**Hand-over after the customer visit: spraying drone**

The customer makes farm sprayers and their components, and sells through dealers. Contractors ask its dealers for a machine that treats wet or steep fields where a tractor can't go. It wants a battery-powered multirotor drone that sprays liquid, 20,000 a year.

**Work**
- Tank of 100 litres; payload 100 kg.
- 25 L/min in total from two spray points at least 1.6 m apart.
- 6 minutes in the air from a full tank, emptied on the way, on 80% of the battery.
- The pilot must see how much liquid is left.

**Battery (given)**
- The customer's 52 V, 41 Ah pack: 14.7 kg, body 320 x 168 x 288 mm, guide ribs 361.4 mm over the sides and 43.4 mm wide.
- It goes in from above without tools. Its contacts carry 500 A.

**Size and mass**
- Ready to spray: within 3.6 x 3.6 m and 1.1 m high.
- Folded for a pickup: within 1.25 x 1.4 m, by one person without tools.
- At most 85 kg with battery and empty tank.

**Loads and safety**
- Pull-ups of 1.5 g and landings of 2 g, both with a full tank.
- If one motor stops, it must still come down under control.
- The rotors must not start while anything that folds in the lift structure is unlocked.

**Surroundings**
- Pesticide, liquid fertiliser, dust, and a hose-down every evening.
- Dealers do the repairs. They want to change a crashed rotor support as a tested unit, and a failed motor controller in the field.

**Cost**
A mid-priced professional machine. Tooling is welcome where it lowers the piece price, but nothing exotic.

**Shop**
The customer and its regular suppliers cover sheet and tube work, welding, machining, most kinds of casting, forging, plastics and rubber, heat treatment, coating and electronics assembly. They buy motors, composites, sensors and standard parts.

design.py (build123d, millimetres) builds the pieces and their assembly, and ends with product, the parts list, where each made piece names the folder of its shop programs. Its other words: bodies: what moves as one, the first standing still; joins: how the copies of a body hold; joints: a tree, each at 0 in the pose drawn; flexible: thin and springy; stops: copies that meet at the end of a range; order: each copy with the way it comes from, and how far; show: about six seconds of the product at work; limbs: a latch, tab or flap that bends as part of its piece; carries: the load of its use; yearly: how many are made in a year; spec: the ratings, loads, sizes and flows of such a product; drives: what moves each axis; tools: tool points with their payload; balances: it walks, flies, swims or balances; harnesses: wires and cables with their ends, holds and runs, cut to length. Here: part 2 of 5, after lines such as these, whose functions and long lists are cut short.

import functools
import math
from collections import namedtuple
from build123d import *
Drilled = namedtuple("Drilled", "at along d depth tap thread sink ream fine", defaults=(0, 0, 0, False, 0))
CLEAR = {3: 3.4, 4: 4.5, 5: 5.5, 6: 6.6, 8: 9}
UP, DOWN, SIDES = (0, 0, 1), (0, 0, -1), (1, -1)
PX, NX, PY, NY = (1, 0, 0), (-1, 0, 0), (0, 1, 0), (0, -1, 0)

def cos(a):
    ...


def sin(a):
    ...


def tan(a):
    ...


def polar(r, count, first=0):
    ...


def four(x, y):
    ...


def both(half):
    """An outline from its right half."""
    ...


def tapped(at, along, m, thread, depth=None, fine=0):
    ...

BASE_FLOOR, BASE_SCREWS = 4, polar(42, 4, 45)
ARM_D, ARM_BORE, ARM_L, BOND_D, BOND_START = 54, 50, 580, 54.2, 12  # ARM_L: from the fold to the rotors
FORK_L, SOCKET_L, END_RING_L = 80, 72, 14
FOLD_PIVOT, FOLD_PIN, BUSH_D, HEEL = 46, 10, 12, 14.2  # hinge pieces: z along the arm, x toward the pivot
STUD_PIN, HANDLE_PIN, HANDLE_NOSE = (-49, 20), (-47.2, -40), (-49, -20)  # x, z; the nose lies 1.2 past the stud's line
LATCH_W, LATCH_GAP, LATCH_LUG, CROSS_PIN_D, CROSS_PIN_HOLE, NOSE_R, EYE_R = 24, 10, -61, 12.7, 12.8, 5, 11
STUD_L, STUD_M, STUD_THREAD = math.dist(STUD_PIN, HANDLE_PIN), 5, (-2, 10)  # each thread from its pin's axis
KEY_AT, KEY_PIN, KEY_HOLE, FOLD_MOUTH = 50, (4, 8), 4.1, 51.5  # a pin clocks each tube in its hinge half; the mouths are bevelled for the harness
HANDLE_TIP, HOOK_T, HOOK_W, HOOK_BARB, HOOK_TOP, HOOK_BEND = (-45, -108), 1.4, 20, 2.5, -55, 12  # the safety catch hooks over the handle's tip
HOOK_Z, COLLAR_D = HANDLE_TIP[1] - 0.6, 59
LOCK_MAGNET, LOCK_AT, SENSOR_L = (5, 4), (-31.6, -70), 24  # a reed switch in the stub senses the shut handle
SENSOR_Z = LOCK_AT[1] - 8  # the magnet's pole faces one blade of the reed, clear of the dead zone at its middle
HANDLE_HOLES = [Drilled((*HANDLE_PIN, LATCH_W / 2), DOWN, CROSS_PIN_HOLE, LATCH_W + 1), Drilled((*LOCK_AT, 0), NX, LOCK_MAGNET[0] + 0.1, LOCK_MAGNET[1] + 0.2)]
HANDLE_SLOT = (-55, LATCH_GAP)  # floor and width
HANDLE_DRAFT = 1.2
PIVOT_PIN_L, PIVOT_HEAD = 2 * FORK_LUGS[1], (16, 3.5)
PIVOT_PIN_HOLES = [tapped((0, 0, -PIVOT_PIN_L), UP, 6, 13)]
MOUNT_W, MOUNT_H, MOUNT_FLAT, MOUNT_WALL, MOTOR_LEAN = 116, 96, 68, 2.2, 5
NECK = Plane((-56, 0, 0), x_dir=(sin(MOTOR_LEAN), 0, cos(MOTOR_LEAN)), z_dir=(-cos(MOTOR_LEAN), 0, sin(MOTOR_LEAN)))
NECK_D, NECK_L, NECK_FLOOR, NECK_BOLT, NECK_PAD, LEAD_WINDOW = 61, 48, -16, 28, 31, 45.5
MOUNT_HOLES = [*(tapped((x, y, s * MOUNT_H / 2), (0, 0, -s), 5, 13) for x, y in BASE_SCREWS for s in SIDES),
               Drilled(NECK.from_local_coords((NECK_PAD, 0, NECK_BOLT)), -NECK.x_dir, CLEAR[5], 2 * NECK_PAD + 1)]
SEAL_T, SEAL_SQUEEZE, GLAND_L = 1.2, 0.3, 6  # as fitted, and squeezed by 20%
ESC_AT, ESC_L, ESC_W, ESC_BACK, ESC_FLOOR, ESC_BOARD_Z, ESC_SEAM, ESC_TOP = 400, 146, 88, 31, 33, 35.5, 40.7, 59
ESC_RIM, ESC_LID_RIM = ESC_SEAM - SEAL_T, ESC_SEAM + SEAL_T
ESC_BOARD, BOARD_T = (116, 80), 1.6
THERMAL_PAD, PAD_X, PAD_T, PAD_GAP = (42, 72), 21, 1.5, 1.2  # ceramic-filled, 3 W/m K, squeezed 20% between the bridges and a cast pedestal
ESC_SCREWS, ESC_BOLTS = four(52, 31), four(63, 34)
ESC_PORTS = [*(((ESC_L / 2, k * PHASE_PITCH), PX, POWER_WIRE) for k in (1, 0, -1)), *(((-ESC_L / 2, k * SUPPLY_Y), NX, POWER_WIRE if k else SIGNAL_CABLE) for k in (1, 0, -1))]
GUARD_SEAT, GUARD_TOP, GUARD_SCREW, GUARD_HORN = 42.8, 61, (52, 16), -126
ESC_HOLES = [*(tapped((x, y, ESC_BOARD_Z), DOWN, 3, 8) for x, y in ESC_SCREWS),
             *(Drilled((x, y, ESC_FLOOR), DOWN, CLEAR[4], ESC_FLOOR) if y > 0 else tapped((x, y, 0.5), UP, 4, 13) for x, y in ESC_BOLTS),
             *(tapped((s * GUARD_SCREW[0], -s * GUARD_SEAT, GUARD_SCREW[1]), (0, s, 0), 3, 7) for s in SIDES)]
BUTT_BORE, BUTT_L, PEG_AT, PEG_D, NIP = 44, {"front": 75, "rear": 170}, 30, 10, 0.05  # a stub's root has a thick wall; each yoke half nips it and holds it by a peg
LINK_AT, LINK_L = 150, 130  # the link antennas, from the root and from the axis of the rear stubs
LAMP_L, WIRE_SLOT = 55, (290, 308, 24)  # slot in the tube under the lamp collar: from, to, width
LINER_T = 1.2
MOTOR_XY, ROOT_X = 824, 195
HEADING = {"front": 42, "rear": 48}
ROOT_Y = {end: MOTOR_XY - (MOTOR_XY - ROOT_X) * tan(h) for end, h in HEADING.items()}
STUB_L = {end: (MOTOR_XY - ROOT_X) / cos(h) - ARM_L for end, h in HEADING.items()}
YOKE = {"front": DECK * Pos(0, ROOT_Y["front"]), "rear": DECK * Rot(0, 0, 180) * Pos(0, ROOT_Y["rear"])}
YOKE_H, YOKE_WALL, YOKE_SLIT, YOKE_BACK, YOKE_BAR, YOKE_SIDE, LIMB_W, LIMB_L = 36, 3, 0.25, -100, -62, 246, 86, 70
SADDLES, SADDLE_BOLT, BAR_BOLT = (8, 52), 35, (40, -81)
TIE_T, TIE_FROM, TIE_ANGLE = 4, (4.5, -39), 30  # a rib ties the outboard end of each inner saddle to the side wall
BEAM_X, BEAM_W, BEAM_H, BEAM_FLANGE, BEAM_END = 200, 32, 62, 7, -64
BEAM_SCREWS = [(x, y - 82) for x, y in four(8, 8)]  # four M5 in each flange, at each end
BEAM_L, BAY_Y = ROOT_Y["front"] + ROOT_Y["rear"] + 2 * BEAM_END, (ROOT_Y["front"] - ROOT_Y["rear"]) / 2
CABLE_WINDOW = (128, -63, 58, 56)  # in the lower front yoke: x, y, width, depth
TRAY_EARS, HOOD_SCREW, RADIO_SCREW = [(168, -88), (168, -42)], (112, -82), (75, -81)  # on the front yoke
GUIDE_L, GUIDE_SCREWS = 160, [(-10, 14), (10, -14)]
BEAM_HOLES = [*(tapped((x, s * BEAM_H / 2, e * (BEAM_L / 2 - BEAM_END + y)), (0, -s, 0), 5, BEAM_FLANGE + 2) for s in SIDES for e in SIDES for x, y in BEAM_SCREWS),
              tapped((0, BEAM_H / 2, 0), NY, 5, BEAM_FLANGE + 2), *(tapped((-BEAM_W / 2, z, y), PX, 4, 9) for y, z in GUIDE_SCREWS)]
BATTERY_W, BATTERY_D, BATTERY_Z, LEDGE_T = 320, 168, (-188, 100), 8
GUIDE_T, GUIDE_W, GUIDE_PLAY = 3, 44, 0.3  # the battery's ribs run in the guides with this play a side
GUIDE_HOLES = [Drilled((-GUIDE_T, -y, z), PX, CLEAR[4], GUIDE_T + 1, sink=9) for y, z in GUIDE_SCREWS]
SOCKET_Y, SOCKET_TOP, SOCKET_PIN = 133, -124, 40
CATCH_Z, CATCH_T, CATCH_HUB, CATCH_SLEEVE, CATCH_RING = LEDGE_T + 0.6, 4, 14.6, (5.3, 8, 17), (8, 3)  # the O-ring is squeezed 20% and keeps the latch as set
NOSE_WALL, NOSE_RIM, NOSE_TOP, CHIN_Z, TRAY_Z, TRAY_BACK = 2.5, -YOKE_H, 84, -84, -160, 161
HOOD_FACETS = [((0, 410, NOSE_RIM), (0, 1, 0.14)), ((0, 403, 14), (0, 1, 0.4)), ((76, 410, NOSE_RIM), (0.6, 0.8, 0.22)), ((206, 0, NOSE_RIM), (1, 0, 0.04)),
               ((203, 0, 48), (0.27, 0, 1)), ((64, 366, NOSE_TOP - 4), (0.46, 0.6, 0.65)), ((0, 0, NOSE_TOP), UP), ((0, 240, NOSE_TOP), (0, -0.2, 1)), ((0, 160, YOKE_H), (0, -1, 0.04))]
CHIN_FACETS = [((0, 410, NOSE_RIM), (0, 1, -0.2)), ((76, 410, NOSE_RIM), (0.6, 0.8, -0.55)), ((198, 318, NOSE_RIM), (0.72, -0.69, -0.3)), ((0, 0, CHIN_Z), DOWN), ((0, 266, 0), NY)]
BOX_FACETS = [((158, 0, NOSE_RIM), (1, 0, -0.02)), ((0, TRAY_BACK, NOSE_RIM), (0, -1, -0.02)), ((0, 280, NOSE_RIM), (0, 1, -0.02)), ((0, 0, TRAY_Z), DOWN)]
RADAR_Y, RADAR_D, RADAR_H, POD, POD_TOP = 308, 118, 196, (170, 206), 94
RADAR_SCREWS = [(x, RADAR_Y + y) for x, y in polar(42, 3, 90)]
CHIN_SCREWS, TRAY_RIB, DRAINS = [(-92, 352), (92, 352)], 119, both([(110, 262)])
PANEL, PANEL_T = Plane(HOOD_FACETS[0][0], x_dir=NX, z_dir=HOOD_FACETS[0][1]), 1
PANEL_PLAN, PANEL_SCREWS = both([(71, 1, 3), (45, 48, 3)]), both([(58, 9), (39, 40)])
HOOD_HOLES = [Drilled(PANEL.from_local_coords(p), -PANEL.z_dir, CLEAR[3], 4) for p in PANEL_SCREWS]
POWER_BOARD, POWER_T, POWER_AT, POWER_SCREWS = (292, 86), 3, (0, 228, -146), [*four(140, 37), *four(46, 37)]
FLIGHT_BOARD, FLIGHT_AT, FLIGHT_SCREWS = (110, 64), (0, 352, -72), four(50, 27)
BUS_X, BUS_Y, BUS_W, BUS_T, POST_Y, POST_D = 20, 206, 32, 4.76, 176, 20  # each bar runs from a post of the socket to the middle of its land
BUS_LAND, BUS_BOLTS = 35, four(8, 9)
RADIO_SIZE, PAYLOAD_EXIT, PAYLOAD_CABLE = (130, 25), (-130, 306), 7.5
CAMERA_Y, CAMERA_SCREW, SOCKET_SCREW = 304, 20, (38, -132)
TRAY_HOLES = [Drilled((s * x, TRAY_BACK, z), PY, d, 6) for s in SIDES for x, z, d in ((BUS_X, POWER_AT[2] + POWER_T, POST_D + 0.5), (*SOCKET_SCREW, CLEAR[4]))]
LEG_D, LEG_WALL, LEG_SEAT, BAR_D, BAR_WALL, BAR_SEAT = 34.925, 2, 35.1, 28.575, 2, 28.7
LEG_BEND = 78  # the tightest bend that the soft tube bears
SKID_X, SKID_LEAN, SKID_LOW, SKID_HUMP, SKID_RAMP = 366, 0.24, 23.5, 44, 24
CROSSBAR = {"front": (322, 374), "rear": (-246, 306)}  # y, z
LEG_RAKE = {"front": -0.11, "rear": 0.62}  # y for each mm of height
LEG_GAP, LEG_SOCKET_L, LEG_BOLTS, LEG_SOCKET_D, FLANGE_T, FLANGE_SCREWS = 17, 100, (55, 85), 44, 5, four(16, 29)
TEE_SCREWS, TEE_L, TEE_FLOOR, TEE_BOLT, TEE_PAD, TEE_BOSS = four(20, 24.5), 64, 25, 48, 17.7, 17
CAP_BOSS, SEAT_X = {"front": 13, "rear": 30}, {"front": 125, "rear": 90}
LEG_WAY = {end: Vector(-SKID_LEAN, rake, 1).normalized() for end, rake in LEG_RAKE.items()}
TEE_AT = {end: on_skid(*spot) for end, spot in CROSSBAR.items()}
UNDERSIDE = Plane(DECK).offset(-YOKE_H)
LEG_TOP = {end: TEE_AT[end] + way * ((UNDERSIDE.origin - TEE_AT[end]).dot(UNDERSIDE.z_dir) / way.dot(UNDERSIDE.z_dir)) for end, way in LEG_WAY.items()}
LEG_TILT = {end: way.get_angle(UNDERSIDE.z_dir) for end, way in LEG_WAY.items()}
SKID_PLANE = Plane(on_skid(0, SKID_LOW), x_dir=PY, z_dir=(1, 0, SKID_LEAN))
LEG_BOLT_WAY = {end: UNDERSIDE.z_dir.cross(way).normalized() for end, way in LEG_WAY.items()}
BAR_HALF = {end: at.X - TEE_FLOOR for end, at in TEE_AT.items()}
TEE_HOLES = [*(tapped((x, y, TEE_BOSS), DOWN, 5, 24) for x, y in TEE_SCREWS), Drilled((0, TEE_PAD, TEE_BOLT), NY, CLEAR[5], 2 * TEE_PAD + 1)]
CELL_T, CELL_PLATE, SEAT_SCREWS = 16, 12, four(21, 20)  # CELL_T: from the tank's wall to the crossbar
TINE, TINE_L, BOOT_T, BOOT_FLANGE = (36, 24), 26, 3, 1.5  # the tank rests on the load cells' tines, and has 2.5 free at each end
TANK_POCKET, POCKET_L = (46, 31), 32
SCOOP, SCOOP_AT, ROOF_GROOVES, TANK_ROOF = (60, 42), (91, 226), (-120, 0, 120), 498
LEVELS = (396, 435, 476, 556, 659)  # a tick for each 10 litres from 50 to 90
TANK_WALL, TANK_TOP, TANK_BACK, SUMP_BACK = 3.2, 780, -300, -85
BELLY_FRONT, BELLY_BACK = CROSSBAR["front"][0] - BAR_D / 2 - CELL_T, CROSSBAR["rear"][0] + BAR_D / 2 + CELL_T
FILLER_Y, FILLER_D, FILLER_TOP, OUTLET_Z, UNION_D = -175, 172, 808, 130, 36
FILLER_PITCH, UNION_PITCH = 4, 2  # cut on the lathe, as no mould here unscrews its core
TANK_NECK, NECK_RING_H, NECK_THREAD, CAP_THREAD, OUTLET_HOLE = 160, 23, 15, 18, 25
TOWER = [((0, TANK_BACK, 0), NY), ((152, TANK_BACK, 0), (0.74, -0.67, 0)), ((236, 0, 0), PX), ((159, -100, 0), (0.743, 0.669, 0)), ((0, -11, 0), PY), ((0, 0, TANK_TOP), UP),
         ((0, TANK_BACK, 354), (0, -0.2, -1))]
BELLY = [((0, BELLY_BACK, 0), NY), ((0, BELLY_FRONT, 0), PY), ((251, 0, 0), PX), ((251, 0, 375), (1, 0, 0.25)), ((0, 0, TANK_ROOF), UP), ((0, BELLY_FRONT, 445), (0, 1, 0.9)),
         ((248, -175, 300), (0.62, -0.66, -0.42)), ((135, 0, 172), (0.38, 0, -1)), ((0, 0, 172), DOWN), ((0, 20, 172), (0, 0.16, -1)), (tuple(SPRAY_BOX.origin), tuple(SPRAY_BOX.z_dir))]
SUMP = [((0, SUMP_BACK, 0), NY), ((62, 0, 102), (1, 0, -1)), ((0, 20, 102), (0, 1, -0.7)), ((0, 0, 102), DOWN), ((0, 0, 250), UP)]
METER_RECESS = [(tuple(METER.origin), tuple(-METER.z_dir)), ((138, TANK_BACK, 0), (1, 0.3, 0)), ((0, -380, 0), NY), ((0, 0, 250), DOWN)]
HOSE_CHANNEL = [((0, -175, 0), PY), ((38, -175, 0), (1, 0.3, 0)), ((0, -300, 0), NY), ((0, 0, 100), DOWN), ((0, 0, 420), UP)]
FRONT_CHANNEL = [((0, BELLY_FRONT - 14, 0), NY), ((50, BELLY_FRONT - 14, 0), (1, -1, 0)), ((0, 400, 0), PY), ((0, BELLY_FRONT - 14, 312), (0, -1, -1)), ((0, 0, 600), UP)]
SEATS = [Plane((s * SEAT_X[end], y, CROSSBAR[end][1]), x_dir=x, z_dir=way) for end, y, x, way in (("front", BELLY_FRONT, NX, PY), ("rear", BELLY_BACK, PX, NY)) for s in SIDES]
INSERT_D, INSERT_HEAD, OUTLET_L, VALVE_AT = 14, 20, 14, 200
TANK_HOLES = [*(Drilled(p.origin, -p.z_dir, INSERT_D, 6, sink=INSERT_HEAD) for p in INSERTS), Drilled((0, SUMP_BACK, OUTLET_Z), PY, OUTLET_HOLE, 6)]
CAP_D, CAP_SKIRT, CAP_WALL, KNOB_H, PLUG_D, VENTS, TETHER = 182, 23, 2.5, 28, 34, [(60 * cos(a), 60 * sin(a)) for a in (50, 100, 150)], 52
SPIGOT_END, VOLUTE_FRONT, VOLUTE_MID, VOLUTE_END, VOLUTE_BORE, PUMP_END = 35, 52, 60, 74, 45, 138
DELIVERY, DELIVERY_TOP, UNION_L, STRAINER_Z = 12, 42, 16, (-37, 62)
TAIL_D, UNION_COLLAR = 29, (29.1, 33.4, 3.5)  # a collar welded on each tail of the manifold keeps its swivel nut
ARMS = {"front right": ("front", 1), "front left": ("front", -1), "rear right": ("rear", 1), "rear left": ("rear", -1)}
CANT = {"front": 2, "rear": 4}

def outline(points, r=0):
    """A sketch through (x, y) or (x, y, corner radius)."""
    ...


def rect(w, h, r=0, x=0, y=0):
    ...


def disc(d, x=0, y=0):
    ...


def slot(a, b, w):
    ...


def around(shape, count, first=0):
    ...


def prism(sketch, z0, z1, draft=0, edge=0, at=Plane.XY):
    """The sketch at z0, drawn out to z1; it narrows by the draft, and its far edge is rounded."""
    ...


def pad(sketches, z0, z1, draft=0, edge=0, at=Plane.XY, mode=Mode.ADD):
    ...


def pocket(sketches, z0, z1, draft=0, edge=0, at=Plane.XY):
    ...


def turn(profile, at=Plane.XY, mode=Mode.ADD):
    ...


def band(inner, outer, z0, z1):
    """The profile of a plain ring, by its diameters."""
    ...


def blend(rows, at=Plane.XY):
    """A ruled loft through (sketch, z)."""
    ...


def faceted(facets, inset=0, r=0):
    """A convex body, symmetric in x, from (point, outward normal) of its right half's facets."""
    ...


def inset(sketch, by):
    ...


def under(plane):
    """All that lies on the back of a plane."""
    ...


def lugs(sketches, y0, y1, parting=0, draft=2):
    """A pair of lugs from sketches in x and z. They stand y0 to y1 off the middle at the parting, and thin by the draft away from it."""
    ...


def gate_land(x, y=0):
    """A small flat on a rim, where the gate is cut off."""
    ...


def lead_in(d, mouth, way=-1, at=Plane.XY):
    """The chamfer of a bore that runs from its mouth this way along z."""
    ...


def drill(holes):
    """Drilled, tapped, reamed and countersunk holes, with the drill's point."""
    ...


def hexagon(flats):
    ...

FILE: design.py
def make_latch_handle(raw=False):
    pin, way = Vector(HANDLE_PIN), Vector(HANDLE_NOSE) - Vector(HANDLE_PIN)
    flank = Vector(way.Y, -way.X) * EYE_R / math.sqrt(way.length**2 - (EYE_R - NOSE_R) ** 2)
    head = [(p.X, p.Y, r) for p, r in ((pin + flank, EYE_R), (pin + way * EYE_R / (EYE_R - NOSE_R), NOSE_R), (pin - flank, EYE_R))]
    side = outline([*head, (*HANDLE_TIP, 1.5), (-38, HANDLE_TIP[1], 3), (-39, -82, 4), (-31.4, -74, 2), (-31.7, -66, 2), (-39, -58, 4)])
    with BuildPart() as handle:
        for s in SIDES:
            pad(side, 0, s * LATCH_W / 2, HANDLE_DRAFT)
        if not raw:
            pocket(rect(60, 60, 0, pin.X, HANDLE_SLOT[0] + 30), -LATCH_GAP / 2, LATCH_GAP / 2)
            drill(HANDLE_HOLES)
    return handle.part


def make_latch_catch():
    """The closing handle pushes the hook aside by its ramp; a thumb on the tab frees it."""
    x, root = HANDLE_TIP[0] - 0.7, HOOK_Z - HOOK_T
    with BuildPart() as catch:
        pad(disc(COLLAR_D), root, -FORK_L, 0.6)
        pad(rect(-HOOK_TOP, HOOK_W, 4, HOOK_TOP / 2), root, HOOK_Z)
        add(blend([(rect(5.4, HOOK_W - 4, 0, x - 2.7), HOOK_Z), (rect(0.9, HOOK_W - 4.4, 0, x - 0.5), HANDLE_TIP[1] + HOOK_BARB)]))
        pocket(disc(BOND_D + 0.5), root, -FORK_L, 0.55)
    return catch.part


def make_lock_sensor():
    """Its foam tape follows the stub's bore."""
    with BuildPart() as sensor:
        pad(rect(8, 10, 1.5, -ARM_BORE / 2), SENSOR_Z - SENSOR_L / 2, SENSOR_Z + SENSOR_L / 2)
        pad(disc(ARM_BORE - 0.1), -2 * FORK_L, 0, mode=Mode.INTERSECT)
    return sensor.part


def make_stub(end):
    """z from its root, x toward the pivot."""
    length = STUB_L[end] - BOND_START
    with BuildPart() as stub:
        turn([(BUTT_BORE / 2, 0), (ARM_D / 2, 0), (ARM_D / 2, length), (ARM_BORE / 2, length), (ARM_BORE / 2, BUTT_L[end] + 20), (BUTT_BORE / 2, BUTT_L[end])])
        pocket([disc(PEG_D + 0.1, 0, PEG_AT), *([disc(6, 0, LINK_AT)] if end == "rear" else [])], -ARM_D, ARM_D, at=Plane.XZ)
        pocket(disc(KEY_HOLE, 0, STUB_L[end] - KEY_AT), 0, ARM_D, at=Plane.YZ)
    return stub.part


def make_link_antenna():
    """Its saddle is bonded under a stub along x."""
    with BuildPart() as antenna:
        pad(disc(ARM_D + 3), -8, 8, at=Plane.YZ)
        turn([(0, -LINK_L), (4.5, -LINK_L, 3), (5.5, -48), (7.5, -44), (7.5, -ARM_D / 2 + 1), (0, -ARM_D / 2 + 1)])
        pocket(disc(ARM_D), -8, 8, at=Plane.YZ)
        split(bisect_by=Plane.XY.offset(-8), keep=Keep.BOTTOM)
    return antenna.part


def pivot_pin_profile():
    r, head = FOLD_PIN / 2 - 0.025, PIVOT_HEAD[0] / 2
    return [(0, -PIVOT_PIN_L), (r - 0.5, -PIVOT_PIN_L), (r, 1 - PIVOT_PIN_L), (r, 0), (head, 0), (head, PIVOT_HEAD[1] - 1), (head - 1, PIVOT_HEAD[1]), (0, PIVOT_HEAD[1])]


def make_pivot_pin():
    with BuildPart() as pin:
        turn(pivot_pin_profile())
        drill(PIVOT_PIN_HOLES)
    return pin.part


def cross_pin_holes(fine):
    return [tapped((CROSS_PIN_D / 2, 0, 0), NX, STUD_M, CROSS_PIN_D + 2, fine=fine)]


def make_cross_pin(fine=0):
    with BuildPart() as pin:
        Cylinder(CROSS_PIN_D / 2, LATCH_W)
        drill(cross_pin_holes(fine))
    return pin.part


def make_latch_stud():
    with BuildPart() as stud:
        for section, end in zip((disc(STUD_M), hexagon(7)), STUD_THREAD):
            pad(section, end, STUD_L - end)
    return stud.part


def make_fold_bush():
    with BuildPart() as bush:
        turn([(FOLD_PIN / 2 + 0.02, -9), (BUSH_D / 2 - 0.4, -9), (BUSH_D / 2 + 0.03, -8.2), (BUSH_D / 2 + 0.03, 0), (9, 0), (9, 1), (FOLD_PIN / 2 + 0.02, 1)])
    return bush.part


def make_end_ring():
    """It covers the end of the socket's bond line."""
    with BuildPart() as ring:
        pad([rect(68.6, 68.6, 28.2), rect(90, 14, 3)], 0, END_RING_L, 1)
        pocket([rect(64, 64, 25.9), rect(85, 9, 1)], 0, END_RING_L - 2.5, 1)
        pocket(disc(BOND_D), END_RING_L - 2.5, END_RING_L)
    return ring.part


def wire_slot(more=0):
    return slot((WIRE_SLOT[0], 0), (WIRE_SLOT[1], 0), WIRE_SLOT[2] + 2 * more)


def make_slot_liner():
    """It keeps the wires off the cut edge of the carbon tube."""
    with BuildPart() as liner:
        pad(wire_slot(LINER_T - 0.05), 0, ARM_D, at=Plane.XZ)
        pocket(wire_slot(), 0, ARM_D, at=Plane.XZ)
        turn(band(ARM_BORE - 0.6, ARM_D + 0.6, 0, ARM_L), Plane.YZ, Mode.INTERSECT)
    return liner.part


def make_arm_tube(arm):
    """The hole for the socket's pin sets the cant of the motors."""
    way, cant = fold_side(*ARMS[arm]), CANT[ARMS[arm][0]]
    with BuildPart() as tube:
        turn(band(ARM_BORE, ARM_D, BOND_START, ARM_L + NECK.origin.X - NECK_FLOOR), Plane.YZ)
        pocket(wire_slot(LINER_T), -ARM_D, ARM_D, at=Plane.XZ)
        pocket(disc(CLEAR[5], ARM_L + NECK.origin.X - NECK_BOLT), -ARM_D, ARM_D)
        pocket(disc(KEY_HOLE), 0, ARM_D, at=Plane((KEY_AT, 0, 0), z_dir=(0, way * cos(cant), sin(cant))))
    return tube.part


def mount_cores():
    """What the mount's slide forms: the rough seat of the tube and the two windows of the phase leads."""
    mouth = NECK.from_local_coords((0, 0, NECK_L))
    seat = prism(disc(BOND_D - 0.6), NECK_L + 1, NECK_FLOOR + 0.4, 0.8, at=NECK).intersect(prism(disc(BOND_D - 0.9, 0, mouth.Z), mouth.X - 5, 0, 0.8, at=Plane.YZ)).solid()
    return [seat, *(prism(rect(17, 33, 6, s * LEAD_WINDOW), mouth.X - 5, -32, 1, at=Plane.YZ) for s in SIDES)]


def make_motor_mount(raw=False):
    a, b = MOUNT_W / 2, MOUNT_FLAT / 2
    shell = outline(both([(b, -a), (a, -b), (a, b), (b, a)]), 8)
    with BuildPart() as mount:
        for top in (MOUNT_H / 2, -MOUNT_H / 2):
            pad(shell, 0, top, 0.7)
            pocket(inset(shell, MOUNT_WALL + 0.4), top, 0, 0.9)
            pad([disc(10.2, x, y) for x, y in BASE_SCREWS], 0, top, 0.7)
            pad([rect(25, 3, 0, math.copysign(a - 14, x), y) for x, y in BASE_SCREWS], 0, top * 0.9, 0.7)
        add(prism(disc(NECK_D), NECK_FLOOR - 5, NECK_L, at=NECK).split(Plane(NECK.from_local_coords((2, 0, NECK_FLOOR - 5)), z_dir=(1, 0, 0.02)), Keep.BOTTOM))
        for s in SIDES:
            pad(disc(14, 0, NECK_BOLT), s * (NECK_PAD - 4), s * NECK_PAD, 15, at=Plane(NECK.origin, NECK.y_dir, NECK.x_dir))
        add(mount_cores(), mode=Mode.SUBTRACT)
        if not raw:
            pocket(disc(BOND_D), NECK_L, NECK_FLOOR, at=NECK)
            lead_in(BOND_D, NECK_L, at=NECK)
            drill(MOUNT_HOLES)
    return mount.part


def port_rounds(ports, seam, more=SEAL_T, out=2):
    """What passes through a box's seam, and so much more all round."""
    return [prism(disc(d + 2 * more), -GLAND_L, out, at=Plane((*spot, seam), x_dir=Vector(way).cross(Vector(UP)), z_dir=way)) for spot, way, d in ports]


def make_seal(size, r, ports):
    """z = 0 in the seam. Its lip stands inside the wall."""
    thick = SEAL_T + SEAL_SQUEEZE
    with BuildPart() as seal:
        pad(rect(*size, r), 0, thick)
        pad(inset(rect(*size, r), 2.4), thick, thick + 2.5, 4)
        pocket(inset(rect(*size, r), 3.7), thick + 2.5, 0, 2)
        add(port_rounds(ports, 0, thick, 0))
        add([*port_rounds(ports, 0, 0), under(Plane.XY)], mode=Mode.SUBTRACT)
    return seal.part


def make_esc_seal():
    """Clear, so that the arm lamp shines through it."""
    return make_seal((ESC_L, ESC_W), 8, ESC_PORTS)


def make_esc_housing(raw=False):
    with BuildPart() as housing:
        pad(rect(ESC_L, ESC_W, 8), ESC_RIM, ESC_BACK, 1.5)
        pad([rect(2.8, 82, 1, x) for x in range(-40, 41, 10)], ESC_BACK, 10, 1.5)
        pad([rect(6.5, 86, 1, s * GUARD_SCREW[0]) for s in SIDES], ESC_BACK, 10, 1)
        pad([rect(4.5, 2 * ESC_BOLTS[0][1], 0, s * ESC_BOLTS[0][0]) for s in SIDES], ESC_BACK, 0.5, 1)
        pad([disc(9.4, x, y) for x, y in ESC_BOLTS], ESC_BACK, 0.5, 1)
        pocket(disc(ARM_D), -ESC_L, ESC_L, at=Plane.YZ)
        pocket(disc(ARM_D + 3), -57, 57, at=Plane.YZ)
        pocket(rect(ESC_L - 4, ESC_W - 4, 6), ESC_RIM, ESC_FLOOR, 2.5, 1)
        pad([disc(8, x, y) for x, y in ESC_SCREWS], ESC_FLOOR, ESC_BOARD_Z, 5)
        pad(rect(THERMAL_PAD[0] + 1, THERMAL_PAD[1] + 1, 3.5, PAD_X), ESC_FLOOR, ESC_BOARD_Z - PAD_GAP, 5)
        add(port_rounds(ESC_PORTS, ESC_SEAM), mode=Mode.SUBTRACT)
        if not raw:
            drill(ESC_HOLES)
    return housing.part


def wells(spots, seat, top, screw, body, wall=2):
    """Screw wells that reach from a cover's roof down to a seat; body is the cover's outside."""
    mouth = 2 * screw + 0.8 + 2 * (top - seat) * tan(1)
    add([prism(disc(mouth + 1.6 * wall, x, y), top, seat, 1).intersect(body.fuse(under(Plane.XY.offset(body.bounding_box().min.Z + 0.5)))).solid() for x, y in spots])
    pocket([disc(mouth, x, y) for x, y in spots], top, seat + wall, 1)
    pocket([disc(screw + 0.4, x, y) for x, y in spots], seat, seat + wall)


def make_esc_lid():
    outside = prism(rect(ESC_L, ESC_W, 8), ESC_LID_RIM, ESC_TOP, 8, 3.5)
    with BuildPart() as lid:
        add(outside)
        pocket(rect(ESC_L - 4, ESC_W - 4, 6), ESC_LID_RIM, ESC_TOP - 2, 8, 1.5)
        wells(ESC_SCREWS, ESC_BOARD_Z + BOARD_T, ESC_TOP, 3, outside)
        pad([slot((-36, y), (36, y), 2) for y in (-24, -12, 0, 12, 24)], ESC_TOP, ESC_TOP + 0.8, 10)
        add(port_rounds(ESC_PORTS, ESC_SEAM), mode=Mode.SUBTRACT)
        gate_land(0, ESC_W / 2 - 0.25)
    return lid.part


def make_thermal_pad():
    with BuildPart() as sheet:
        pad(rect(*THERMAL_PAD, 3), 0, PAD_T)
    return sheet.part


def make_esc_guard():
    rim = ESC_W / 2 + 0.5
    outside = prism(rect(ESC_L - 2, 92, 18), rim, GUARD_TOP, 35, 3)
    with BuildPart() as guard:
        add(outside)
        pad(outline([(-68, -24), (-68, 24), (GUARD_HORN, 10, 6), (GUARD_HORN, -10, 6)]), rim, rim + 2.5, 2)
        pad([slot((GUARD_HORN + 5, s * 6), (-62, s * 6), 2.4) for s in SIDES], rim + 2.5, rim + 9, 2)
        pocket(rect(ESC_L - 7, 87, 15.5), rim, GUARD_TOP - 2, 35, 1)
        wells([(s * GUARD_SCREW[0], s * GUARD_SCREW[1]) for s in SIDES], GUARD_SEAT, GUARD_TOP, 3, outside)
        pocket([rect(14, 26, 3, x, s * 17) for x in (-31.5, -10.5, 10.5, 31.5) for s in SIDES], GUARD_TOP, GUARD_TOP - 2, 5)
        gate_land(0, 45.2)
    return guard.part


def make_lamp_collar():
    with BuildPart() as collar:
        add(blend([(rect(112, 86, 14), 0), (rect(108, 84, 16), 14), (rect(61, 61, 29), LAMP_L)]))
        add(blend([(rect(108, 82, 12), 0), (rect(104, 80, 14), 13.4), (rect(59.5, 58, 26), LAMP_L - 3)]), mode=Mode.SUBTRACT)
        pocket(disc(BOND_D), LAMP_L - 3, LAMP_L)
    return collar.part


# Airframe


def on_limb(end, along, across, side=1):
    h = HEADING[end]
    return side * (ROOT_X + along * cos(h) - across * sin(h)), along * sin(h) + across * cos(h)


def yoke_plan(end):
    h, w = HEADING[end], LIMB_W / 2
    return outline(both([(YOKE_SIDE, YOKE_BACK), on_limb(end, (YOKE_SIDE - ROOT_X - w * sin(h)) / cos(h), -w), on_limb(end, LIMB_L, -w), on_limb(end, LIMB_L, w),
                         (*on_limb(end, (YOKE_BAR - w * cos(h)) / sin(h), w), 20)]), 7)


def saddle_tie(end, side):
    (x, y), wall = on_limb(end, *TIE_FROM), YOKE_SIDE - YOKE_WALL
    return slot((side * x, y), (side * wall, y - (wall - x) * tan(TIE_ANGLE)), TIE_T)


def yoke_bolts(end):
    return [*(on_limb(end, s, v * SADDLE_BOLT, side) for s in SADDLES for v in SIDES for side in SIDES), *both([BAR_BOLT])]


def leg_flange(end, side=1):
    """The face of a leg socket on its yoke: z down, x the way the leg leans."""
    flip = lambda v: Vector(side * v.X, v.Y, v.Z)
    return Plane(flip(LEG_TOP[end]), x_dir=flip(UNDERSIDE.z_dir.cross(LEG_BOLT_WAY[end])), z_dir=-UNDERSIDE.z_dir)


def yoke_fixings(end, lower):
    """x, y and thread of what is screwed on a yoke half's outer face."""
    legs = [tuple(Plane(YOKE[end]).to_local_coords(leg_flange(end).from_local_coords(p)))[:2] for p in FLANGE_SCREWS] if lower else []
    nose = [] if end == "rear" else TRAY_EARS if lower else [HOOD_SCREW, RADIO_SCREW]
    return both([*((x, y, 5) for x, y in legs), *((x, y, 4) for x, y in nose)])


def yoke_holes(end, lower):
    return [*(tapped((x, y, YOKE_SLIT), UP, 6, 16, 22) if lower else Drilled((x, y, YOKE_H), DOWN, CLEAR[6], YOKE_H) for x, y in yoke_bolts(end)),
            *(Drilled((s * BEAM_X + x, y, YOKE_H), DOWN, CLEAR[5], 6, sink=11.2) for s in SIDES for x, y in BEAM_SCREWS),
            *(tapped((x, y, YOKE_H), DOWN, m, 10, 11.5) for x, y, m in yoke_fixings(end, lower))]


def make_yoke(end, lower, raw=False):
    """Half of a yoke, open toward z = 0. The two halves clamp the stubs and the side beams, and the wiring runs between them."""
    plan, roof, pegs = yoke_plan(end), YOKE_H - YOKE_WALL, both([on_limb(end, PEG_AT, 0)])
    with BuildPart() as yoke:
        pad(plan, YOKE_SLIT, YOKE_H, 1, 3)
        pocket(inset(plan, YOKE_WALL - 0.4), YOKE_SLIT, roof, 1.7, 1.5)
        pad([outline([on_limb(end, s + u, v, side) for u, v in four(3.2, LIMB_W / 2 - 1.5)]) for s in SADDLES for side in SIDES], roof, YOKE_SLIT, 1.2)
        pad([saddle_tie(end, side) for side in SIDES], roof, YOKE_SLIT, 1.2)
        pad([disc(PEG_D + 4, x, y) for x, y in pegs], roof, ARM_D / 2 - 3, 3)
        pad([rect(3.6, YOKE_BAR - YOKE_BACK - 3, 0, x, y) for x, y in both([BAR_BOLT])], roof, YOKE_SLIT, 1.2)
        pad([disc(13, x, y) for x, y in both([BAR_BOLT])], roof, YOKE_SLIT, 1)
        pad([outline([on_limb(end, s + u, w * (SADDLE_BOLT + 0.6) + v, side) for u, v in four(5.6, 6.2)], 1) for s in SADDLES for w in SIDES for side in SIDES], roof, YOKE_SLIT, 0.8)
        pocket([disc(4.6, x, y) for x, y in yoke_bolts(end)], YOKE_SLIT, 18, 1.5)
        pocket([disc(4.6, x, y) for x, y in yoke_bolts(end)], YOKE_H, 21, 1.5)
        pad([rect(30, 33, 3, s * BEAM_X, YOKE_BACK + 18) for s in SIDES], roof, BEAM_H / 2, 5)
        if yoke_fixings(end, lower):
            pad([disc(2 * m, x, y) for x, y, m in yoke_fixings(end, lower)], roof, ARM_D / 2 + 0.5, 3)
        pocket([rect(BEAM_W + 2, 12, 0, s * BEAM_X, YOKE_BACK) for s in SIDES], 0, BEAM_H / 2, 1.5)
        for side in SIDES:
            pocket(disc(ARM_D), 0, LIMB_L + 5, at=Plane((side * ROOT_X, 0, -NIP), x_dir=DOWN, z_dir=(side * cos(HEADING[end]), sin(HEADING[end]), 0)))
        pad([disc(PEG_D, x, y) for x, y in pegs], ARM_D / 2 + 0.5, BUTT_BORE / 2, 1.5, 1)
        pocket([disc(4.6, x, y) for x, y in pegs], BUTT_BORE / 2, roof, 1.5)
        if lower and end == "front":
            pocket([rect(*CABLE_WINDOW[2:], 14, s * CABLE_WINDOW[0], CABLE_WINDOW[1]) for s in SIDES], YOKE_H, roof, 5)
        if not raw:
            drill(yoke_holes(end, lower))
    return yoke.part


def beam_section():
    """A box, with two ribs inside that take the battery guide's screws."""
    ribs = [rect(14, 9, 2, -BEAM_W / 2, z) for _, z in GUIDE_SCREWS]
    return rect(BEAM_W, BEAM_H, 2).cut(rect(BEAM_W - 5, BEAM_H - 2 * BEAM_FLANGE, 3).cut(*ribs)).face()


def make_side_beam():
    with BuildPart() as beam:
        extrude(beam_section(), BEAM_L / 2, both=True)
        drill(BEAM_HOLES)
    return beam.part


def guide_section():
    inner, outer = GUIDE_W / 2, GUIDE_W / 2 + GUIDE_T
    return outline([(0, -outer), (0, outer), (-18, outer), (-18, inner), (-GUIDE_T, inner), (-GUIDE_T, -inner), (-18, -inner), (-18, -outer)], 1)


def make_battery_guide():
    with BuildPart() as guide:
        pad(guide_section(), BEAM_H / 2 - GUIDE_L, BEAM_H / 2)
        drill(GUIDE_HOLES)
    return guide.part


def make_battery_latch():
    with BuildPart() as latch:
        pad(slot((-18, 0), (4, 0), 23), CATCH_Z, CATCH_Z + CATCH_T, 2)
        for end in (0, CATCH_HUB):
            pad(disc(15.5), CATCH_Z, end, 1)
        pad([slot((-19, s * 9.7), (4, s * 9.7), 2.6) for s in SIDES], CATCH_Z + CATCH_T, CATCH_Z + CATCH_T + 8, 1.5)
        pocket(disc(CATCH_SLEEVE[1] + 0.55), 0, CATCH_HUB, 0.6)
    return latch.part


def socket_blades(play=0):
    return [rect(3 + play, 22 + play, 0, x, SOCKET_Y) for x in (-29, -20, -11, 11, 20, 29)]


def socket_pins(play=0):
    return [disc(8 + play, s * SOCKET_PIN, SOCKET_Y) for s in SIDES]


def make_battery():
    (low, high), mouth = BATTERY_Z, SOCKET_TOP + 0.5
    ribs = rect(2 * (BEAM_X - BEAM_W / 2 - GUIDE_T - GUIDE_PLAY), GUIDE_W - 2 * GUIDE_PLAY, 2, 0, BAY_Y)
    with BuildPart() as battery:
        pad(rect(BATTERY_W, BATTERY_D, 14, 0, BAY_Y), low, high, 0, 10)
        add(blend([(rect(BATTERY_W + 20, GUIDE_W - 16, 2, 0, BAY_Y), low + 25), (ribs, low + 55), (ribs, BEAM_H / 2)]))
        pad(rect(BATTERY_W + 44, 60, 4, 0, BAY_Y), BEAM_H / 2, BEAM_H / 2 + LEDGE_T)
        pocket([rect(8, 6, 0, x, BAY_Y + s * BATTERY_D / 2) for x in range(-128, 129, 16) for s in SIDES], -100, 50)
        handle = outline(both([(112, high - 2), (80, high + 30, 30), (0, high + 39, 300)])).cut(outline(both([(94, high - 2), (72, high + 21, 20), (0, high + 29, 300)]))).face()
        pad(handle, -BAY_Y - 13, -BAY_Y + 13, at=Plane.XZ)
        pad([disc(18, 125, BAY_Y + 45), *(rect(10, 4, 1, x, BAY_Y + 45) for x in (55, 70, 85, 100))], high, high + 1.5)
        pocket(rect(96, 60, 0, 0, 144), low, mouth)
        pocket([*socket_blades(0.1), *socket_pins(0.1)], mouth, mouth + 34)
        pocket([*socket_blades(3.1), *socket_pins(3.1)], mouth, mouth + 3, 30)
    return battery.part


def make_battery_socket():
    """Three blades for each pole."""
    top = POWER_AT[2] + POWER_T
    with BuildPart() as socket:
        pad(rect(90, 60, 4, 0, 148), TRAY_Z + 2, SOCKET_TOP)
        add(under(Plane(BOX_FACETS[1][0], z_dir=BOX_FACETS[1][1])), mode=Mode.SUBTRACT)
        for sections, length in ((socket_blades(), 21), (socket_pins(), 30)):
            pad(sections, SOCKET_TOP, SOCKET_TOP + length)
            pad(sections, SOCKET_TOP + length, SOCKET_TOP + length + 3, 20)
        pad([disc(POST_D, s * BUS_X, top) for s in SIDES], -TRAY_BACK, -POST_Y - 8.5, at=Plane.XZ)
        pocket(rect(90, 40, 0, 0, TRAY_BACK + 24), top, top + 10)
        pocket([disc(8, s * BUS_X, POST_Y) for s in SIDES], top, top - POST_D / 2)
        pocket([disc(4, s * SOCKET_SCREW[0], SOCKET_SCREW[1]) for s in SIDES], 10 - TRAY_BACK, -5 - TRAY_BACK, at=Plane.XZ)
    return socket.part


def hood_body(wall=0):
    with BuildPart() as body:
        add(faceted([*HOOD_FACETS, ((0, 0, NOSE_RIM - 20), DOWN)], wall, 4))
        pad([disc(58 - 2 * wall, x, y) for x, y in both([POD])], YOKE_H, POD_TOP - wall, 1.5, 5 - wall)
        add(under(Plane.XY.offset(NOSE_RIM)), mode=Mode.SUBTRACT)
    return body.part.solid()


def hood_relief():
    """Where the hood lies over the front yoke."""
    return prism(inset(yoke_plan("front"), -2.2), NOSE_RIM - 1, YOKE_H + 0.5, 1, at=Pos(0, ROOT_Y["front"]))


def make_nose_hood(raw=False):
    outside = hood_body()
    with BuildPart() as hood:
        add(outside)
        add([hood_body(NOSE_WALL), hood_relief()], mode=Mode.SUBTRACT)
        wells(both([(HOOD_SCREW[0], ROOT_Y["front"] + HOOD_SCREW[1])]), YOKE_H, NOSE_TOP, 4, outside, NOSE_WALL)
        wells(CHIN_SCREWS, NOSE_RIM, NOSE_TOP, 3.5, outside, NOSE_WALL)
        pocket([disc(30, 0, RADAR_Y), *(disc(CLEAR[4], x, y) for x, y in RADAR_SCREWS)], NOSE_TOP, NOSE_TOP - NOSE_WALL)
        pocket([disc(20.2, x, y) for x, y in both([POD])], POD_TOP, POD_TOP - NOSE_WALL)
        if not raw:
            drill(HOOD_HOLES)
    return hood.part


def make_nose_panel():
    with BuildPart() as panel:
        pad(outline(PANEL_PLAN), 0, PANEL_T)
        pocket([disc(CLEAR[3], x, y) for x, y in PANEL_SCREWS], 0, PANEL_T)
    return panel.part


def tray_body(wall=0):
    with BuildPart() as body:
        add([faceted([*facets, ((0, 0, NOSE_RIM + 20), UP)], wall, 4) for facets in (BOX_FACETS, CHIN_FACETS)])
        add(under(Plane.XY.offset(NOSE_RIM)), mode=Mode.INTERSECT)
    return body.part.solid()


def bosses(spots, floor, top, screw, depth=None):
    """Bosses with pilot holes for tapping screws."""
    pad([disc(2.2 * screw + 2 * abs(top - floor) * tan(0.6), x, y) for x, y in spots], floor, top, 0.6)
    pocket([disc(0.84 * screw, x, y) for x, y in spots], top, top - depth if depth else floor, 0.55)

def make_nose_tray(raw=False):
    with BuildPart() as tray:
        add(tray_body())
        pad([rect(24, 14, 4, x - math.copysign(5, x), ROOT_Y["front"] + y) for x, y in both(TRAY_EARS)], NOSE_RIM, NOSE_RIM - 3, 2)
        add([blend([(rect(2.4, 8, 0, s * TRAY_RIB, 276), TRAY_Z + 5), (rect(4, 14, 0, s * TRAY_RIB, 276), CHIN_Z + 1)]) for s in SIDES])
        add(tray_body(NOSE_WALL), mode=Mode.SUBTRACT)
        # Gussets behind the battery socket
        add([blend([(rect(2.8, 17, 0, x, TRAY_BACK + 12.5), TRAY_Z + 2), (rect(1.7, 4, 0, x, TRAY_BACK + 4.5), TRAY_Z + 52)]) for x in (-47, 0, 47)])
        pocket([disc(6, x, y) for x, y in DRAINS], TRAY_Z, TRAY_Z + NOSE_WALL)
        pocket([disc(CLEAR[4], x, ROOT_Y["front"] + y) for x, y in both(TRAY_EARS)], NOSE_RIM, NOSE_RIM - 3)
        bosses([(x, POWER_AT[1] + y) for x, y in POWER_SCREWS], TRAY_Z + NOSE_WALL, POWER_AT[2], 2.9)
        bosses([(x, FLIGHT_AT[1] + y) for x, y in FLIGHT_SCREWS], CHIN_Z + NOSE_WALL, FLIGHT_AT[2], 2.9)
        pad([disc(13, x, y) for x, y in CHIN_SCREWS], CHIN_Z + NOSE_WALL, NOSE_RIM - 12, 2)
        pocket([disc(9, x, y) for x, y in CHIN_SCREWS], CHIN_Z, NOSE_RIM - 14.5, 2)
        bosses(CHIN_SCREWS, NOSE_RIM - 12, NOSE_RIM, 3.5)
        pocket([disc(18, 0, CAMERA_Y), disc(12, *PAYLOAD_EXIT), *(disc(CLEAR[3], s * CAMERA_SCREW, CAMERA_Y) for s in SIDES)], CHIN_Z, CHIN_Z + NOSE_WALL)
        if not raw:
            drill(TRAY_HOLES)
    return tray.part


def make_cable_grommet():
    with BuildPart() as grommet:
        turn([(PAYLOAD_CABLE / 2, -4), (5, -4), (6.7, -1), (6.7, 0), (6, 0), (6, NOSE_WALL), (8.5, NOSE_WALL), (8.5, NOSE_WALL + 2, 1), (PAYLOAD_CABLE / 2, NOSE_WALL + 2)])
    return grommet.part


def make_board(size, screws, more=(), d=0, thick=BOARD_T):
    with BuildPart() as board:
        pad(rect(*size, 3), 0, thick)
        pocket([*(disc(3.2, x, y) for x, y in screws), *(disc(d, x, y) for x, y in more)], 0, thick)
    return board.part


def bus_bar_plan():
    return both([(BUS_W / 2, POST_Y - BUS_Y - 9.5, 3), (BUS_W / 2, BUS_LAND / 2, 3)])


def bus_bar_holes():
    return [(CLEAR[8], 0, POST_Y - BUS_Y), *((CLEAR[5], x, y) for x, y in BUS_BOLTS)]


def make_bus_bar():
    with BuildPart() as bar:
        pad(outline(bus_bar_plan()), 0, BUS_T)
        pocket([disc(*hole) for hole in bus_bar_holes()], 0, BUS_T)
    return bar.part


def make_main_radar():
    r = RADAR_D / 2
    with BuildPart() as radar:
        turn([(0, 0), (r + 2, 0), (r + 2, 5), (r, 7), (r - 4, RADAR_H - 9, 3), (r - 12, RADAR_H, 3), (0, RADAR_H)])
        pocket(around(rect(12, 12, 3, r - 7), 4, 45), RADAR_H, RADAR_H - 14)
        pad(around(disc(5.5, r - 9), 4, 45), RADAR_H - 14, RADAR_H - 11, 0, 1)
        turn(band(RADAR_D - 9.6, RADAR_D, RADAR_H - 19, RADAR_H - 18), mode=Mode.SUBTRACT)
        pad(disc(20), 0, -6)
        pocket([disc(4, x, y - RADAR_Y) for x, y in RADAR_SCREWS], 0, 10)
    return radar.part


def make_antenna():
    with BuildPart() as antenna:
        turn([(0, -6), (10, -6), (10, 0), (21, 0), (20, 27, 4), (0, 27)])
    return antenna.part


def make_radio():
    with BuildPart() as radio:
        pad(rect(2 * RADIO_SCREW[0] + 12, 14, 3), 0, 3)
        pad(rect(*RADIO_SIZE, 3), 0, 20)
        pocket([disc(14, s * BAR_BOLT[0]) for s in SIDES], 0, 8)
        pad([rect(2, 22, 0, x) for x in range(-56, 57, 8)], 20, 24)
        pocket([disc(CLEAR[4], s * RADIO_SCREW[0]) for s in SIDES], 0, 3)
    return radio.part


def make_camera_base():
    """Hangs under the chin: a stereo pair, with the pilot's camera between its cheeks."""
    with BuildPart() as base:
        pad(rect(96, 36, 6), 0, -46, 0, 4)
        pocket(rect(37, 40), -6, -46)
        pocket(disc(6.1, 0, -27), -22, 22, at=Plane.YZ)
        pad([disc(16, s * 33, -27) for s in SIDES], -17, -21, at=Plane.XZ)
        pocket([disc(3, s * CAMERA_SCREW) for s in SIDES], 0, -7)
    return base.part


def make_camera_head():
    with BuildPart() as head:
        pad(disc(32), -18, 18, at=Plane.YZ)
        pad(disc(6), -21.9, 21.9, at=Plane.YZ)
        pad(disc(16), 0, -18, at=Plane.XZ)
    return head.part


# Landing gear


def skid_end(end):
    """In the skid's plane: the top of a leg, the corner of its bend, the start of the hump, and the foot."""
    top, tee = (SKID_PLANE.to_local_coords(p) for p in (LEG_TOP[end] - LEG_WAY[end] * LEG_GAP, TEE_AT[end]))
    down, inward = (tee - top).normalized(), Vector(-1 if end == "front" else 1, 0)
    opening, ramp = (-down).get_angle(inward), inward * cos(SKID_RAMP) + Vector(0, sin(SKID_RAMP))
    corner = top - down * (top.Y / down.Y)
    foot = corner + inward * (LEG_BEND / tan(opening / 2))
    apex = corner + down * LEG_BEND * (1 / tan((opening - SKID_RAMP) / 2) - 1 / tan(opening / 2))
    return top, apex, apex + ramp * ((SKID_HUMP - apex.Y) / ramp.Y), foot


SKID_PATH = [*skid_end("front")[:3], *skid_end("rear")[2::-1]]


def skid_holes(side):
    """In the skid's own plane; the left skid is the same tube, drilled the other way."""
    holes = []
    for end, way in LEG_BOLT_WAY.items():
        for depth in LEG_BOLTS:
            a, b = (SKID_PLANE.to_local_coords(LEG_TOP[end] - LEG_WAY[end] * depth + way * v) for v in (LEG_D / 2, 0))
            holes.append(Drilled((a.X, a.Y, side * a.Z), Vector(b.X - a.X, b.Y - a.Y, -side * a.Z).normalized(), CLEAR[5], LEG_D + 1))
    return holes


def make_skid(side):
    with BuildPart() as skid:
        with BuildLine() as path:
            FilletPolyline(*[(p.X, p.Y) for p in SKID_PATH], radius=LEG_BEND)
        with BuildSketch(Plane(SKID_PATH[0], x_dir=UP, z_dir=SKID_PATH[1] - SKID_PATH[0])):
            Circle(LEG_D / 2)
            Circle(LEG_D / 2 - LEG_WALL, mode=Mode.SUBTRACT)
        sweep(path=path.wire())
        drill(skid_holes(side))
    return skid.part


def foot_bed():
    return [Solid.make_torus(LEG_BEND, LEG_D / 2 + 0.05, Plane.XZ), prism(disc(2 * LEG_BEND + 6), -50, 50, at=Plane.XZ)]


def make_foot():
    """Origin at the centre of the skid's bend, x toward the leg."""
    with BuildPart() as foot:
        pad(rect(76, 28, 12, 12), -LEG_BEND + 10, -LEG_BEND - 23, 1, 10)
        add(foot_bed(), mode=Mode.SUBTRACT)
    return foot.part


def socket_face(end):
    """The flange's face in the leg socket's own frame, whose z runs down the leg."""
    return Plane.XY.rotated((0, -LEG_TILT[end], 0))


def leg_socket_radius(z):
    return LEG_SOCKET_D / 2 - (z + 20) * tan(0.7)


def leg_socket_holes(end):
    face = socket_face(end)
    return [*(Drilled(face.from_local_coords(p), face.z_dir, CLEAR[5], FLANGE_T + 1) for p in FLANGE_SCREWS), *(Drilled((0, leg_socket_radius(z), z), NY, CLEAR[5], LEG_SOCKET_D) for z in LEG_BOLTS)]


def make_leg_socket(end, raw=False):
    face = socket_face(end)
    with BuildPart() as socket:
        pad(rect(54, 74, 10), -20, 30, 1.5)
        add(under(face.offset(FLANGE_T)), mode=Mode.INTERSECT)
        pad(disc(LEG_SOCKET_D), -20, LEG_SOCKET_L, 0.7)
        add(under(face), mode=Mode.SUBTRACT)
        pocket(disc(LEG_SEAT - 0.6), LEG_SOCKET_L, LEG_GAP + 0.4, 0.7)
        pocket(disc(32), -20, LEG_GAP + 0.4, 1)
        gate_land(socket.part.bounding_box().min.X + 0.1)
        if not raw:
            pocket(disc(LEG_SEAT), LEG_SOCKET_L, LEG_GAP)
            lead_in(LEG_SEAT, LEG_SOCKET_L)
            drill(leg_socket_holes(end))
    return socket.part


def leg_split(end):
    """The plane through the leg's axis in a tee's frame, whose z runs inward along the crossbar."""
    return Plane.XY.rotated((0, math.degrees(math.asin(LEG_WAY[end].X)), 0))


def leg_saddle(end, way, boss):
    """Half a sleeve round the leg with four screw bosses, on the crossbar's side (1) or outside (-1)."""
    split = leg_split(end)
    sleeve = prism(disc(LEG_D + 7), -70, 70, at=Plane((0, 0, 0), x_dir=split.z_dir * -way, z_dir=split.x_dir))
    add(sleeve.intersect(prism(rect(92, 70), -way * 14, way * 40, 2)).solid())
    pad([rect(9.4, 17, 2.5, x, math.copysign(21.3, y)) for x, y in TEE_SCREWS], -way * 8, way * boss, 0.8)
    gate_land(0, 29.62)


def leg_room(end, way):
    split = leg_split(end)
    return prism(disc(LEG_D), -90, 90, at=Plane((0, 0, 0), x_dir=split.z_dir * -way, z_dir=split.x_dir))


def leg_bed(end, way):
    split = leg_split(end)
    add(under(Plane(split.z_dir * way * 0.4, z_dir=split.z_dir * way)), mode=Mode.SUBTRACT)
    add(leg_room(end, way), mode=Mode.SUBTRACT)


def make_tee(end, raw=False):
    with BuildPart() as tee:
        leg_saddle(end, 1, TEE_BOSS)
        pad(disc(37), 0, TEE_L, 1)
        add(lugs([outline([(-43, 0), (43, 0), (42, 32), (14, TEE_L - 4), (-14, TEE_L - 4), (-42, 14)])], -4, 4, draft=1))
        leg_bed(end, 1)
        pocket(disc(BAR_SEAT - 0.6), TEE_L, TEE_FLOOR + 0.4, 1)
        pocket(disc(25), 0, TEE_FLOOR + 0.4, 2)
        if not raw:
            pocket(disc(BAR_SEAT), TEE_L, TEE_FLOOR)
            lead_in(BAR_SEAT, TEE_L)
            drill(TEE_HOLES)
    return tee.part


def leg_cap_holes(end):
    return [Drilled((x, y, -CAP_BOSS[end]), UP, CLEAR[5], CAP_BOSS[end] + 7) for x, y in TEE_SCREWS]


def make_leg_cap(end, raw=False):
    with BuildPart() as cap:
        leg_saddle(end, -1, CAP_BOSS[end])
        if end == "rear":
            pad([wall for s in SIDES for wall in (rect(40, 3.6, 0, 0, s * 20.5), rect(3.6, 40, 0, s * 20))], 8, 0.5 - CAP_BOSS[end], 0.8)
        leg_bed(end, -1)
        if not raw:
            drill(leg_cap_holes(end))
    return cap.part


def crossbar_holes(end):
    """For the bolts of the tees, and for the pegs of the tank's clamps; x lies along the legs."""
    away = Vector(LEG_RAKE[end], -1, 0).normalized() * math.copysign(1, CROSSBAR[end][0])
    return [hole for s in SIDES for hole in (Drilled((0, BAR_D / 2, s * (TEE_AT[end].X - TEE_BOLT)), NY, CLEAR[5], BAR_D + 1), Drilled(away * BAR_D / 2 + (0, 0, s * SEAT_X[end]), -away, 5, 4))]


def make_crossbar(end):
    with BuildPart() as bar:
        turn(band(BAR_D - 2 * BAR_WALL, BAR_D, -BAR_HALF[end], BAR_HALF[end]))
        drill(crossbar_holes(end))
    return bar.part


# Tank


def creases(solid):
    """The edges at which two faces meet at an angle."""
    normals = {}
    for face in solid.faces():
        for edge in face.edges():
            if edge.length > 0.001:
                normals.setdefault(edge, []).append(face.normal_at(edge @ 0.5))
    return [edge for edge, pair in normals.items() if pair[0].get_angle(pair[-1]) > 3]


def rounded(shape, r):
    return shape.solid().fillet(r, creases(shape))


def tank_hollows(wall):
    """Pockets for the load cells' tines, two scoops under the rear ones, and the grooves that stiffen the belly's roof."""
    drop = TINE[1] / 2 + BOOT_T - TANK_POCKET[1] / 2
    pockets = [prism(rect(*(v + 2 * wall for v in TANK_POCKET), 8 + wall, 0, drop), 0, -POCKET_L - wall, 1, 4 + wall, seat) for seat in SEATS]
    scoops = [prism(rect(*(v + 2 * wall / cos(20) for v in SCOOP), 14 + wall), 0, -10 - wall, 20, 4 + wall, Plane((x, BELLY_BACK, z), x_dir=PX, z_dir=NY)) for x, z in both([SCOOP_AT])]
    grooves = [prism(disc(36 + 2 * wall, x, TANK_ROOF + 7), -BELLY_FRONT, wall - 15, 0, 16 + wall, Plane.XZ) for x in ROOF_GROOVES]
    return [*pockets, *scoops, *grooves]


def level_ticks():
    (x, y, _), way = TOWER[1]
    return [prism(rect(14, 2.6, 0, 24), 0, -0.6, 50, at=Plane((x, y, z), x_dir=Vector(UP).cross(Vector(way)), z_dir=way)) for z in LEVELS]


def tank_body(wall=0, top=FILLER_TOP):
    """The tank's outside, or with a wall the room in it."""
    with BuildPart() as body:
        add(rounded(faceted(BELLY, wall, 28).cut(faceted(HOSE_CHANNEL, -wall, 12), faceted(FRONT_CHANNEL, -wall, 12)), 8 - wall))
        add(rounded(faceted(TOWER, wall, 26).cut(faceted(METER_RECESS, -wall, 14)), 8 - wall))
        add(faceted(SUMP, wall, 9))
        fillet(creases(body.part), 4 + wall)
        pad(disc(TANK_NECK - 2 * wall, 0, FILLER_Y), TANK_TOP - 10, top + wall)
        fillet(body.edges(Select.NEW), 4.5 + wall)
        add(tank_hollows(wall), mode=Mode.SUBTRACT)
        fillet([edge for edge in creases(body.part) if edge.center().Z < TANK_TOP], 4.5 - wall)
    return body.part.solid()


def make_tank():
    """Rotation moulded for an even wall; blowing this shape takes a programmed parison"""
    with BuildPart() as tank:
        add(tank_body())
        add([tank_body(TANK_WALL), *level_ticks()], mode=Mode.SUBTRACT)
        drill(TANK_HOLES)
    return tank.part


def make_neck_ring(raw=False):
    """Welded round the tank's neck; it carries the cap's thread. z = 0 at the rim."""
    r, stock, root = FILLER_D / 2, 0.4, FILLER_D / 2 - 0.65 * FILLER_PITCH
    with BuildPart() as ring:
        turn([(TANK_NECK / 2, 0), (TANK_NECK / 2 + 0.2, -NECK_RING_H), (root - 0.2, -NECK_RING_H), (root, -NECK_THREAD), (r + stock, -NECK_THREAD), (r + stock / 2, 0)])
        if not raw:
            turn(band(FILLER_D, FILLER_D + 4, -NECK_THREAD, 0), mode=Mode.SUBTRACT)
    return ring.part


def make_tank_outlet():
    with BuildPart() as outlet:
        turn([(10.5, -3), (OUTLET_HOLE / 2, -3), (OUTLET_HOLE / 2, 0), (19, 0), (19, 2), (UNION_D / 2, 2), (UNION_D / 2, OUTLET_L), (13, OUTLET_L), (10.5, 2)])
    return outlet.part


def make_tank_insert():
    with BuildPart() as insert:
        turn([(0, -13), (INSERT_D / 2 - 1, -13), (INSERT_D / 2, -9), (INSERT_D / 2, (INSERT_D - INSERT_HEAD) / 2), (INSERT_HEAD / 2, 0), (2.5, 0), (2.5, -10.5), (0, -10.5)])
    return insert.part


def clip_eye(d):
    return d / 2 + 8, 0, d / 2 + 1.6


def make_clip(d):
    x, _, z = clip_eye(d)
    with BuildPart() as clip:
        pad(rect(x + 6, 12, 0, x / 2 - 3), 0, 3)
        pad(disc(d + 3, x, z), -6, 6, at=Plane.XZ)
        pocket(disc(d, x, z), -6, 6, at=Plane.XZ)
        pocket(disc(CLEAR[5]), 0, 3)
    return clip.part


def thread_bore(d, pitch, mouth, floor, raw):
    """Moulded under the thread's minor diameter, then bored and threaded."""
    pocket(disc(d - 1.2 * pitch if raw else d), mouth, floor, 0.55 if raw else 0)


def make_filler_cap(raw=False):
    """z = 0 on its gasket."""
    with BuildPart() as cap:
        pad(disc(CAP_D), -CAP_SKIRT, CAP_WALL, 0.6, 3)
        pocket(around(disc(400, CAP_D / 2 + 198.1), 24, 7.5), CAP_WALL, -CAP_SKIRT, 0.6)
        pad(rect(14, 14, 4, 0, CAP_D / 2 + 1), -CAP_SKIRT, CAP_WALL - CAP_SKIRT)
        pocket(rect(9, 3.5, 1.5, 0, CAP_D / 2 + 3.5), -CAP_SKIRT, CAP_WALL - CAP_SKIRT)
        pad(outline(polar(38, 10), 6), CAP_WALL, KNOB_H, 4, 2)
        thread_bore(FILLER_D, FILLER_PITCH, -CAP_THREAD, 0, raw)
        pocket(disc(FILLER_D + 1.5), -CAP_SKIRT, -CAP_THREAD, 2)
        pocket(outline(polar(35.5, 10), 4), 0, KNOB_H - CAP_WALL, 4)
        pocket(disc(PLUG_D), KNOB_H - CAP_WALL, KNOB_H)
        pocket([disc(6, x, y) for x, y in (*VENTS, (-TETHER, 0))], 0, CAP_WALL)
        gate_land(CAP_D / 2 - 1)
    return cap.part


def make_filler_plug():
    """A bead holds it in the cap, and its tether ends in a barbed peg."""
    with BuildPart() as plug:
        pad([outline([(-26, -26, 25), (16, -26, 25), (44, -10, 7), (44, 10, 7), (16, 26, 25), (-26, 26, 25)]), slot((-TETHER, 0), (-20, 0), 8)], 0, 2.5)
        pad([slot((x, -7), (x, 7), 1.6) for x in (26, 31, 36)], 2.5, 3.3)
        turn([(PLUG_D / 2 - 2.6, 0), (PLUG_D / 2 + 0.25, 0), (PLUG_D / 2 + 0.25, -CAP_WALL), (PLUG_D / 2 + 0.7, -CAP_WALL - 0.8), (PLUG_D / 2 - 0.6, -8), (PLUG_D / 2 - 2.2, -8)])
        turn([(0, 0), (3.4, 0), (3, CAP_WALL - KNOB_H), (3, -KNOB_H), (3.5, -KNOB_H - 0.6), (2, -KNOB_H - 4), (0, -KNOB_H - 4)], Pos(-TETHER, 0))
    return plug.part


def make_vent():
    with BuildPart() as vent:
        turn([(2, -6), (2.6, -6), (3.4, -3.5), (3.4, -CAP_WALL), (3, -CAP_WALL), (3, 0), (9.5, 0), (9.5, 3), (7, 4.5), (2, 4.5)])
    return vent.part


def make_load_cell():
    """z = 0 on the tank's wall, y up."""
    with BuildPart() as cell:
        pad(rect(54, 50, 4), CELL_T - CELL_PLATE, CELL_T)
        pad(rect(*TINE, 4), 0, CELL_T - CELL_PLATE)
        pad(rect(*TINE, 4), 0, -TINE_L, 1, 2)
        pocket([disc(4, x, y) for x, y in SEAT_SCREWS], CELL_T, CELL_T - CELL_PLATE)
    return cell.part


def make_tine_boot():
    face, outside = CELL_T - CELL_PLATE, inset(rect(*TINE, 4), -BOOT_T)
    with BuildPart() as boot:
        pad(rect(54, 34, 8), face, face - BOOT_FLANGE)
        pad(outside, 0, face)
        pad(outside, 0, -TINE_L, 1, 2)
        pocket(rect(*TINE, 4), 0, face)
        pocket(rect(*TINE, 4), 0, -TINE_L, 1)
    return boot.part


SEAT_CLAMP_HOLES = [Drilled((x, y, 4), DOWN, CLEAR[4], 19) for x, y in SEAT_SCREWS]


def make_seat_clamp(raw=False):
    """z = 0 on the crossbar's axis. A peg locates it on the bar."""
    with BuildPart() as clamp:
        for x, wide, d in ((0, 52, BAR_D + 5), *((x, 4, BAR_D + 9) for x in (-13, 0, 13))):
            add(prism(disc(d), -30, 30, at=Plane.YZ).intersect(prism(rect(wide, 50, 0, x), 0, 25, 2)).solid())
        pad(rect(55, 51, 5), 0, 4, 3)
        pad([disc(9, x, y) for x, y in SEAT_SCREWS], 0, 0.5 - BAR_D / 2, 1.5)
        pocket(disc(BAR_D), -30, 30, at=Plane.YZ)
        pad(disc(4.8), BAR_D / 2 + 1, BAR_D / 2 - 2.5, 3)
        pocket([slot((x - 2, y), (x + 2, y), 4.4) for x, y in four(7.5, 21)], 4, 0, 4)
        if not raw:
            drill(SEAT_CLAMP_HOLES)
    return clamp.part


# Pumps and plumbing


def manifold_cores(past=0):
    """The three slides: the strainer's barrel from below, and the two branches."""
    low, high = STRAINER_Z
    return [prism(disc(30.5 + 2 * past * tan(0.55)), low - past, high - 3, 0.55, at=Plane.ZX), *(prism(disc(TAIL_D - 5.5 + 2 * past * tan(1)), s * (SPIGOT_END + past), 0, 1, at=Plane.YZ) for s in SIDES)]
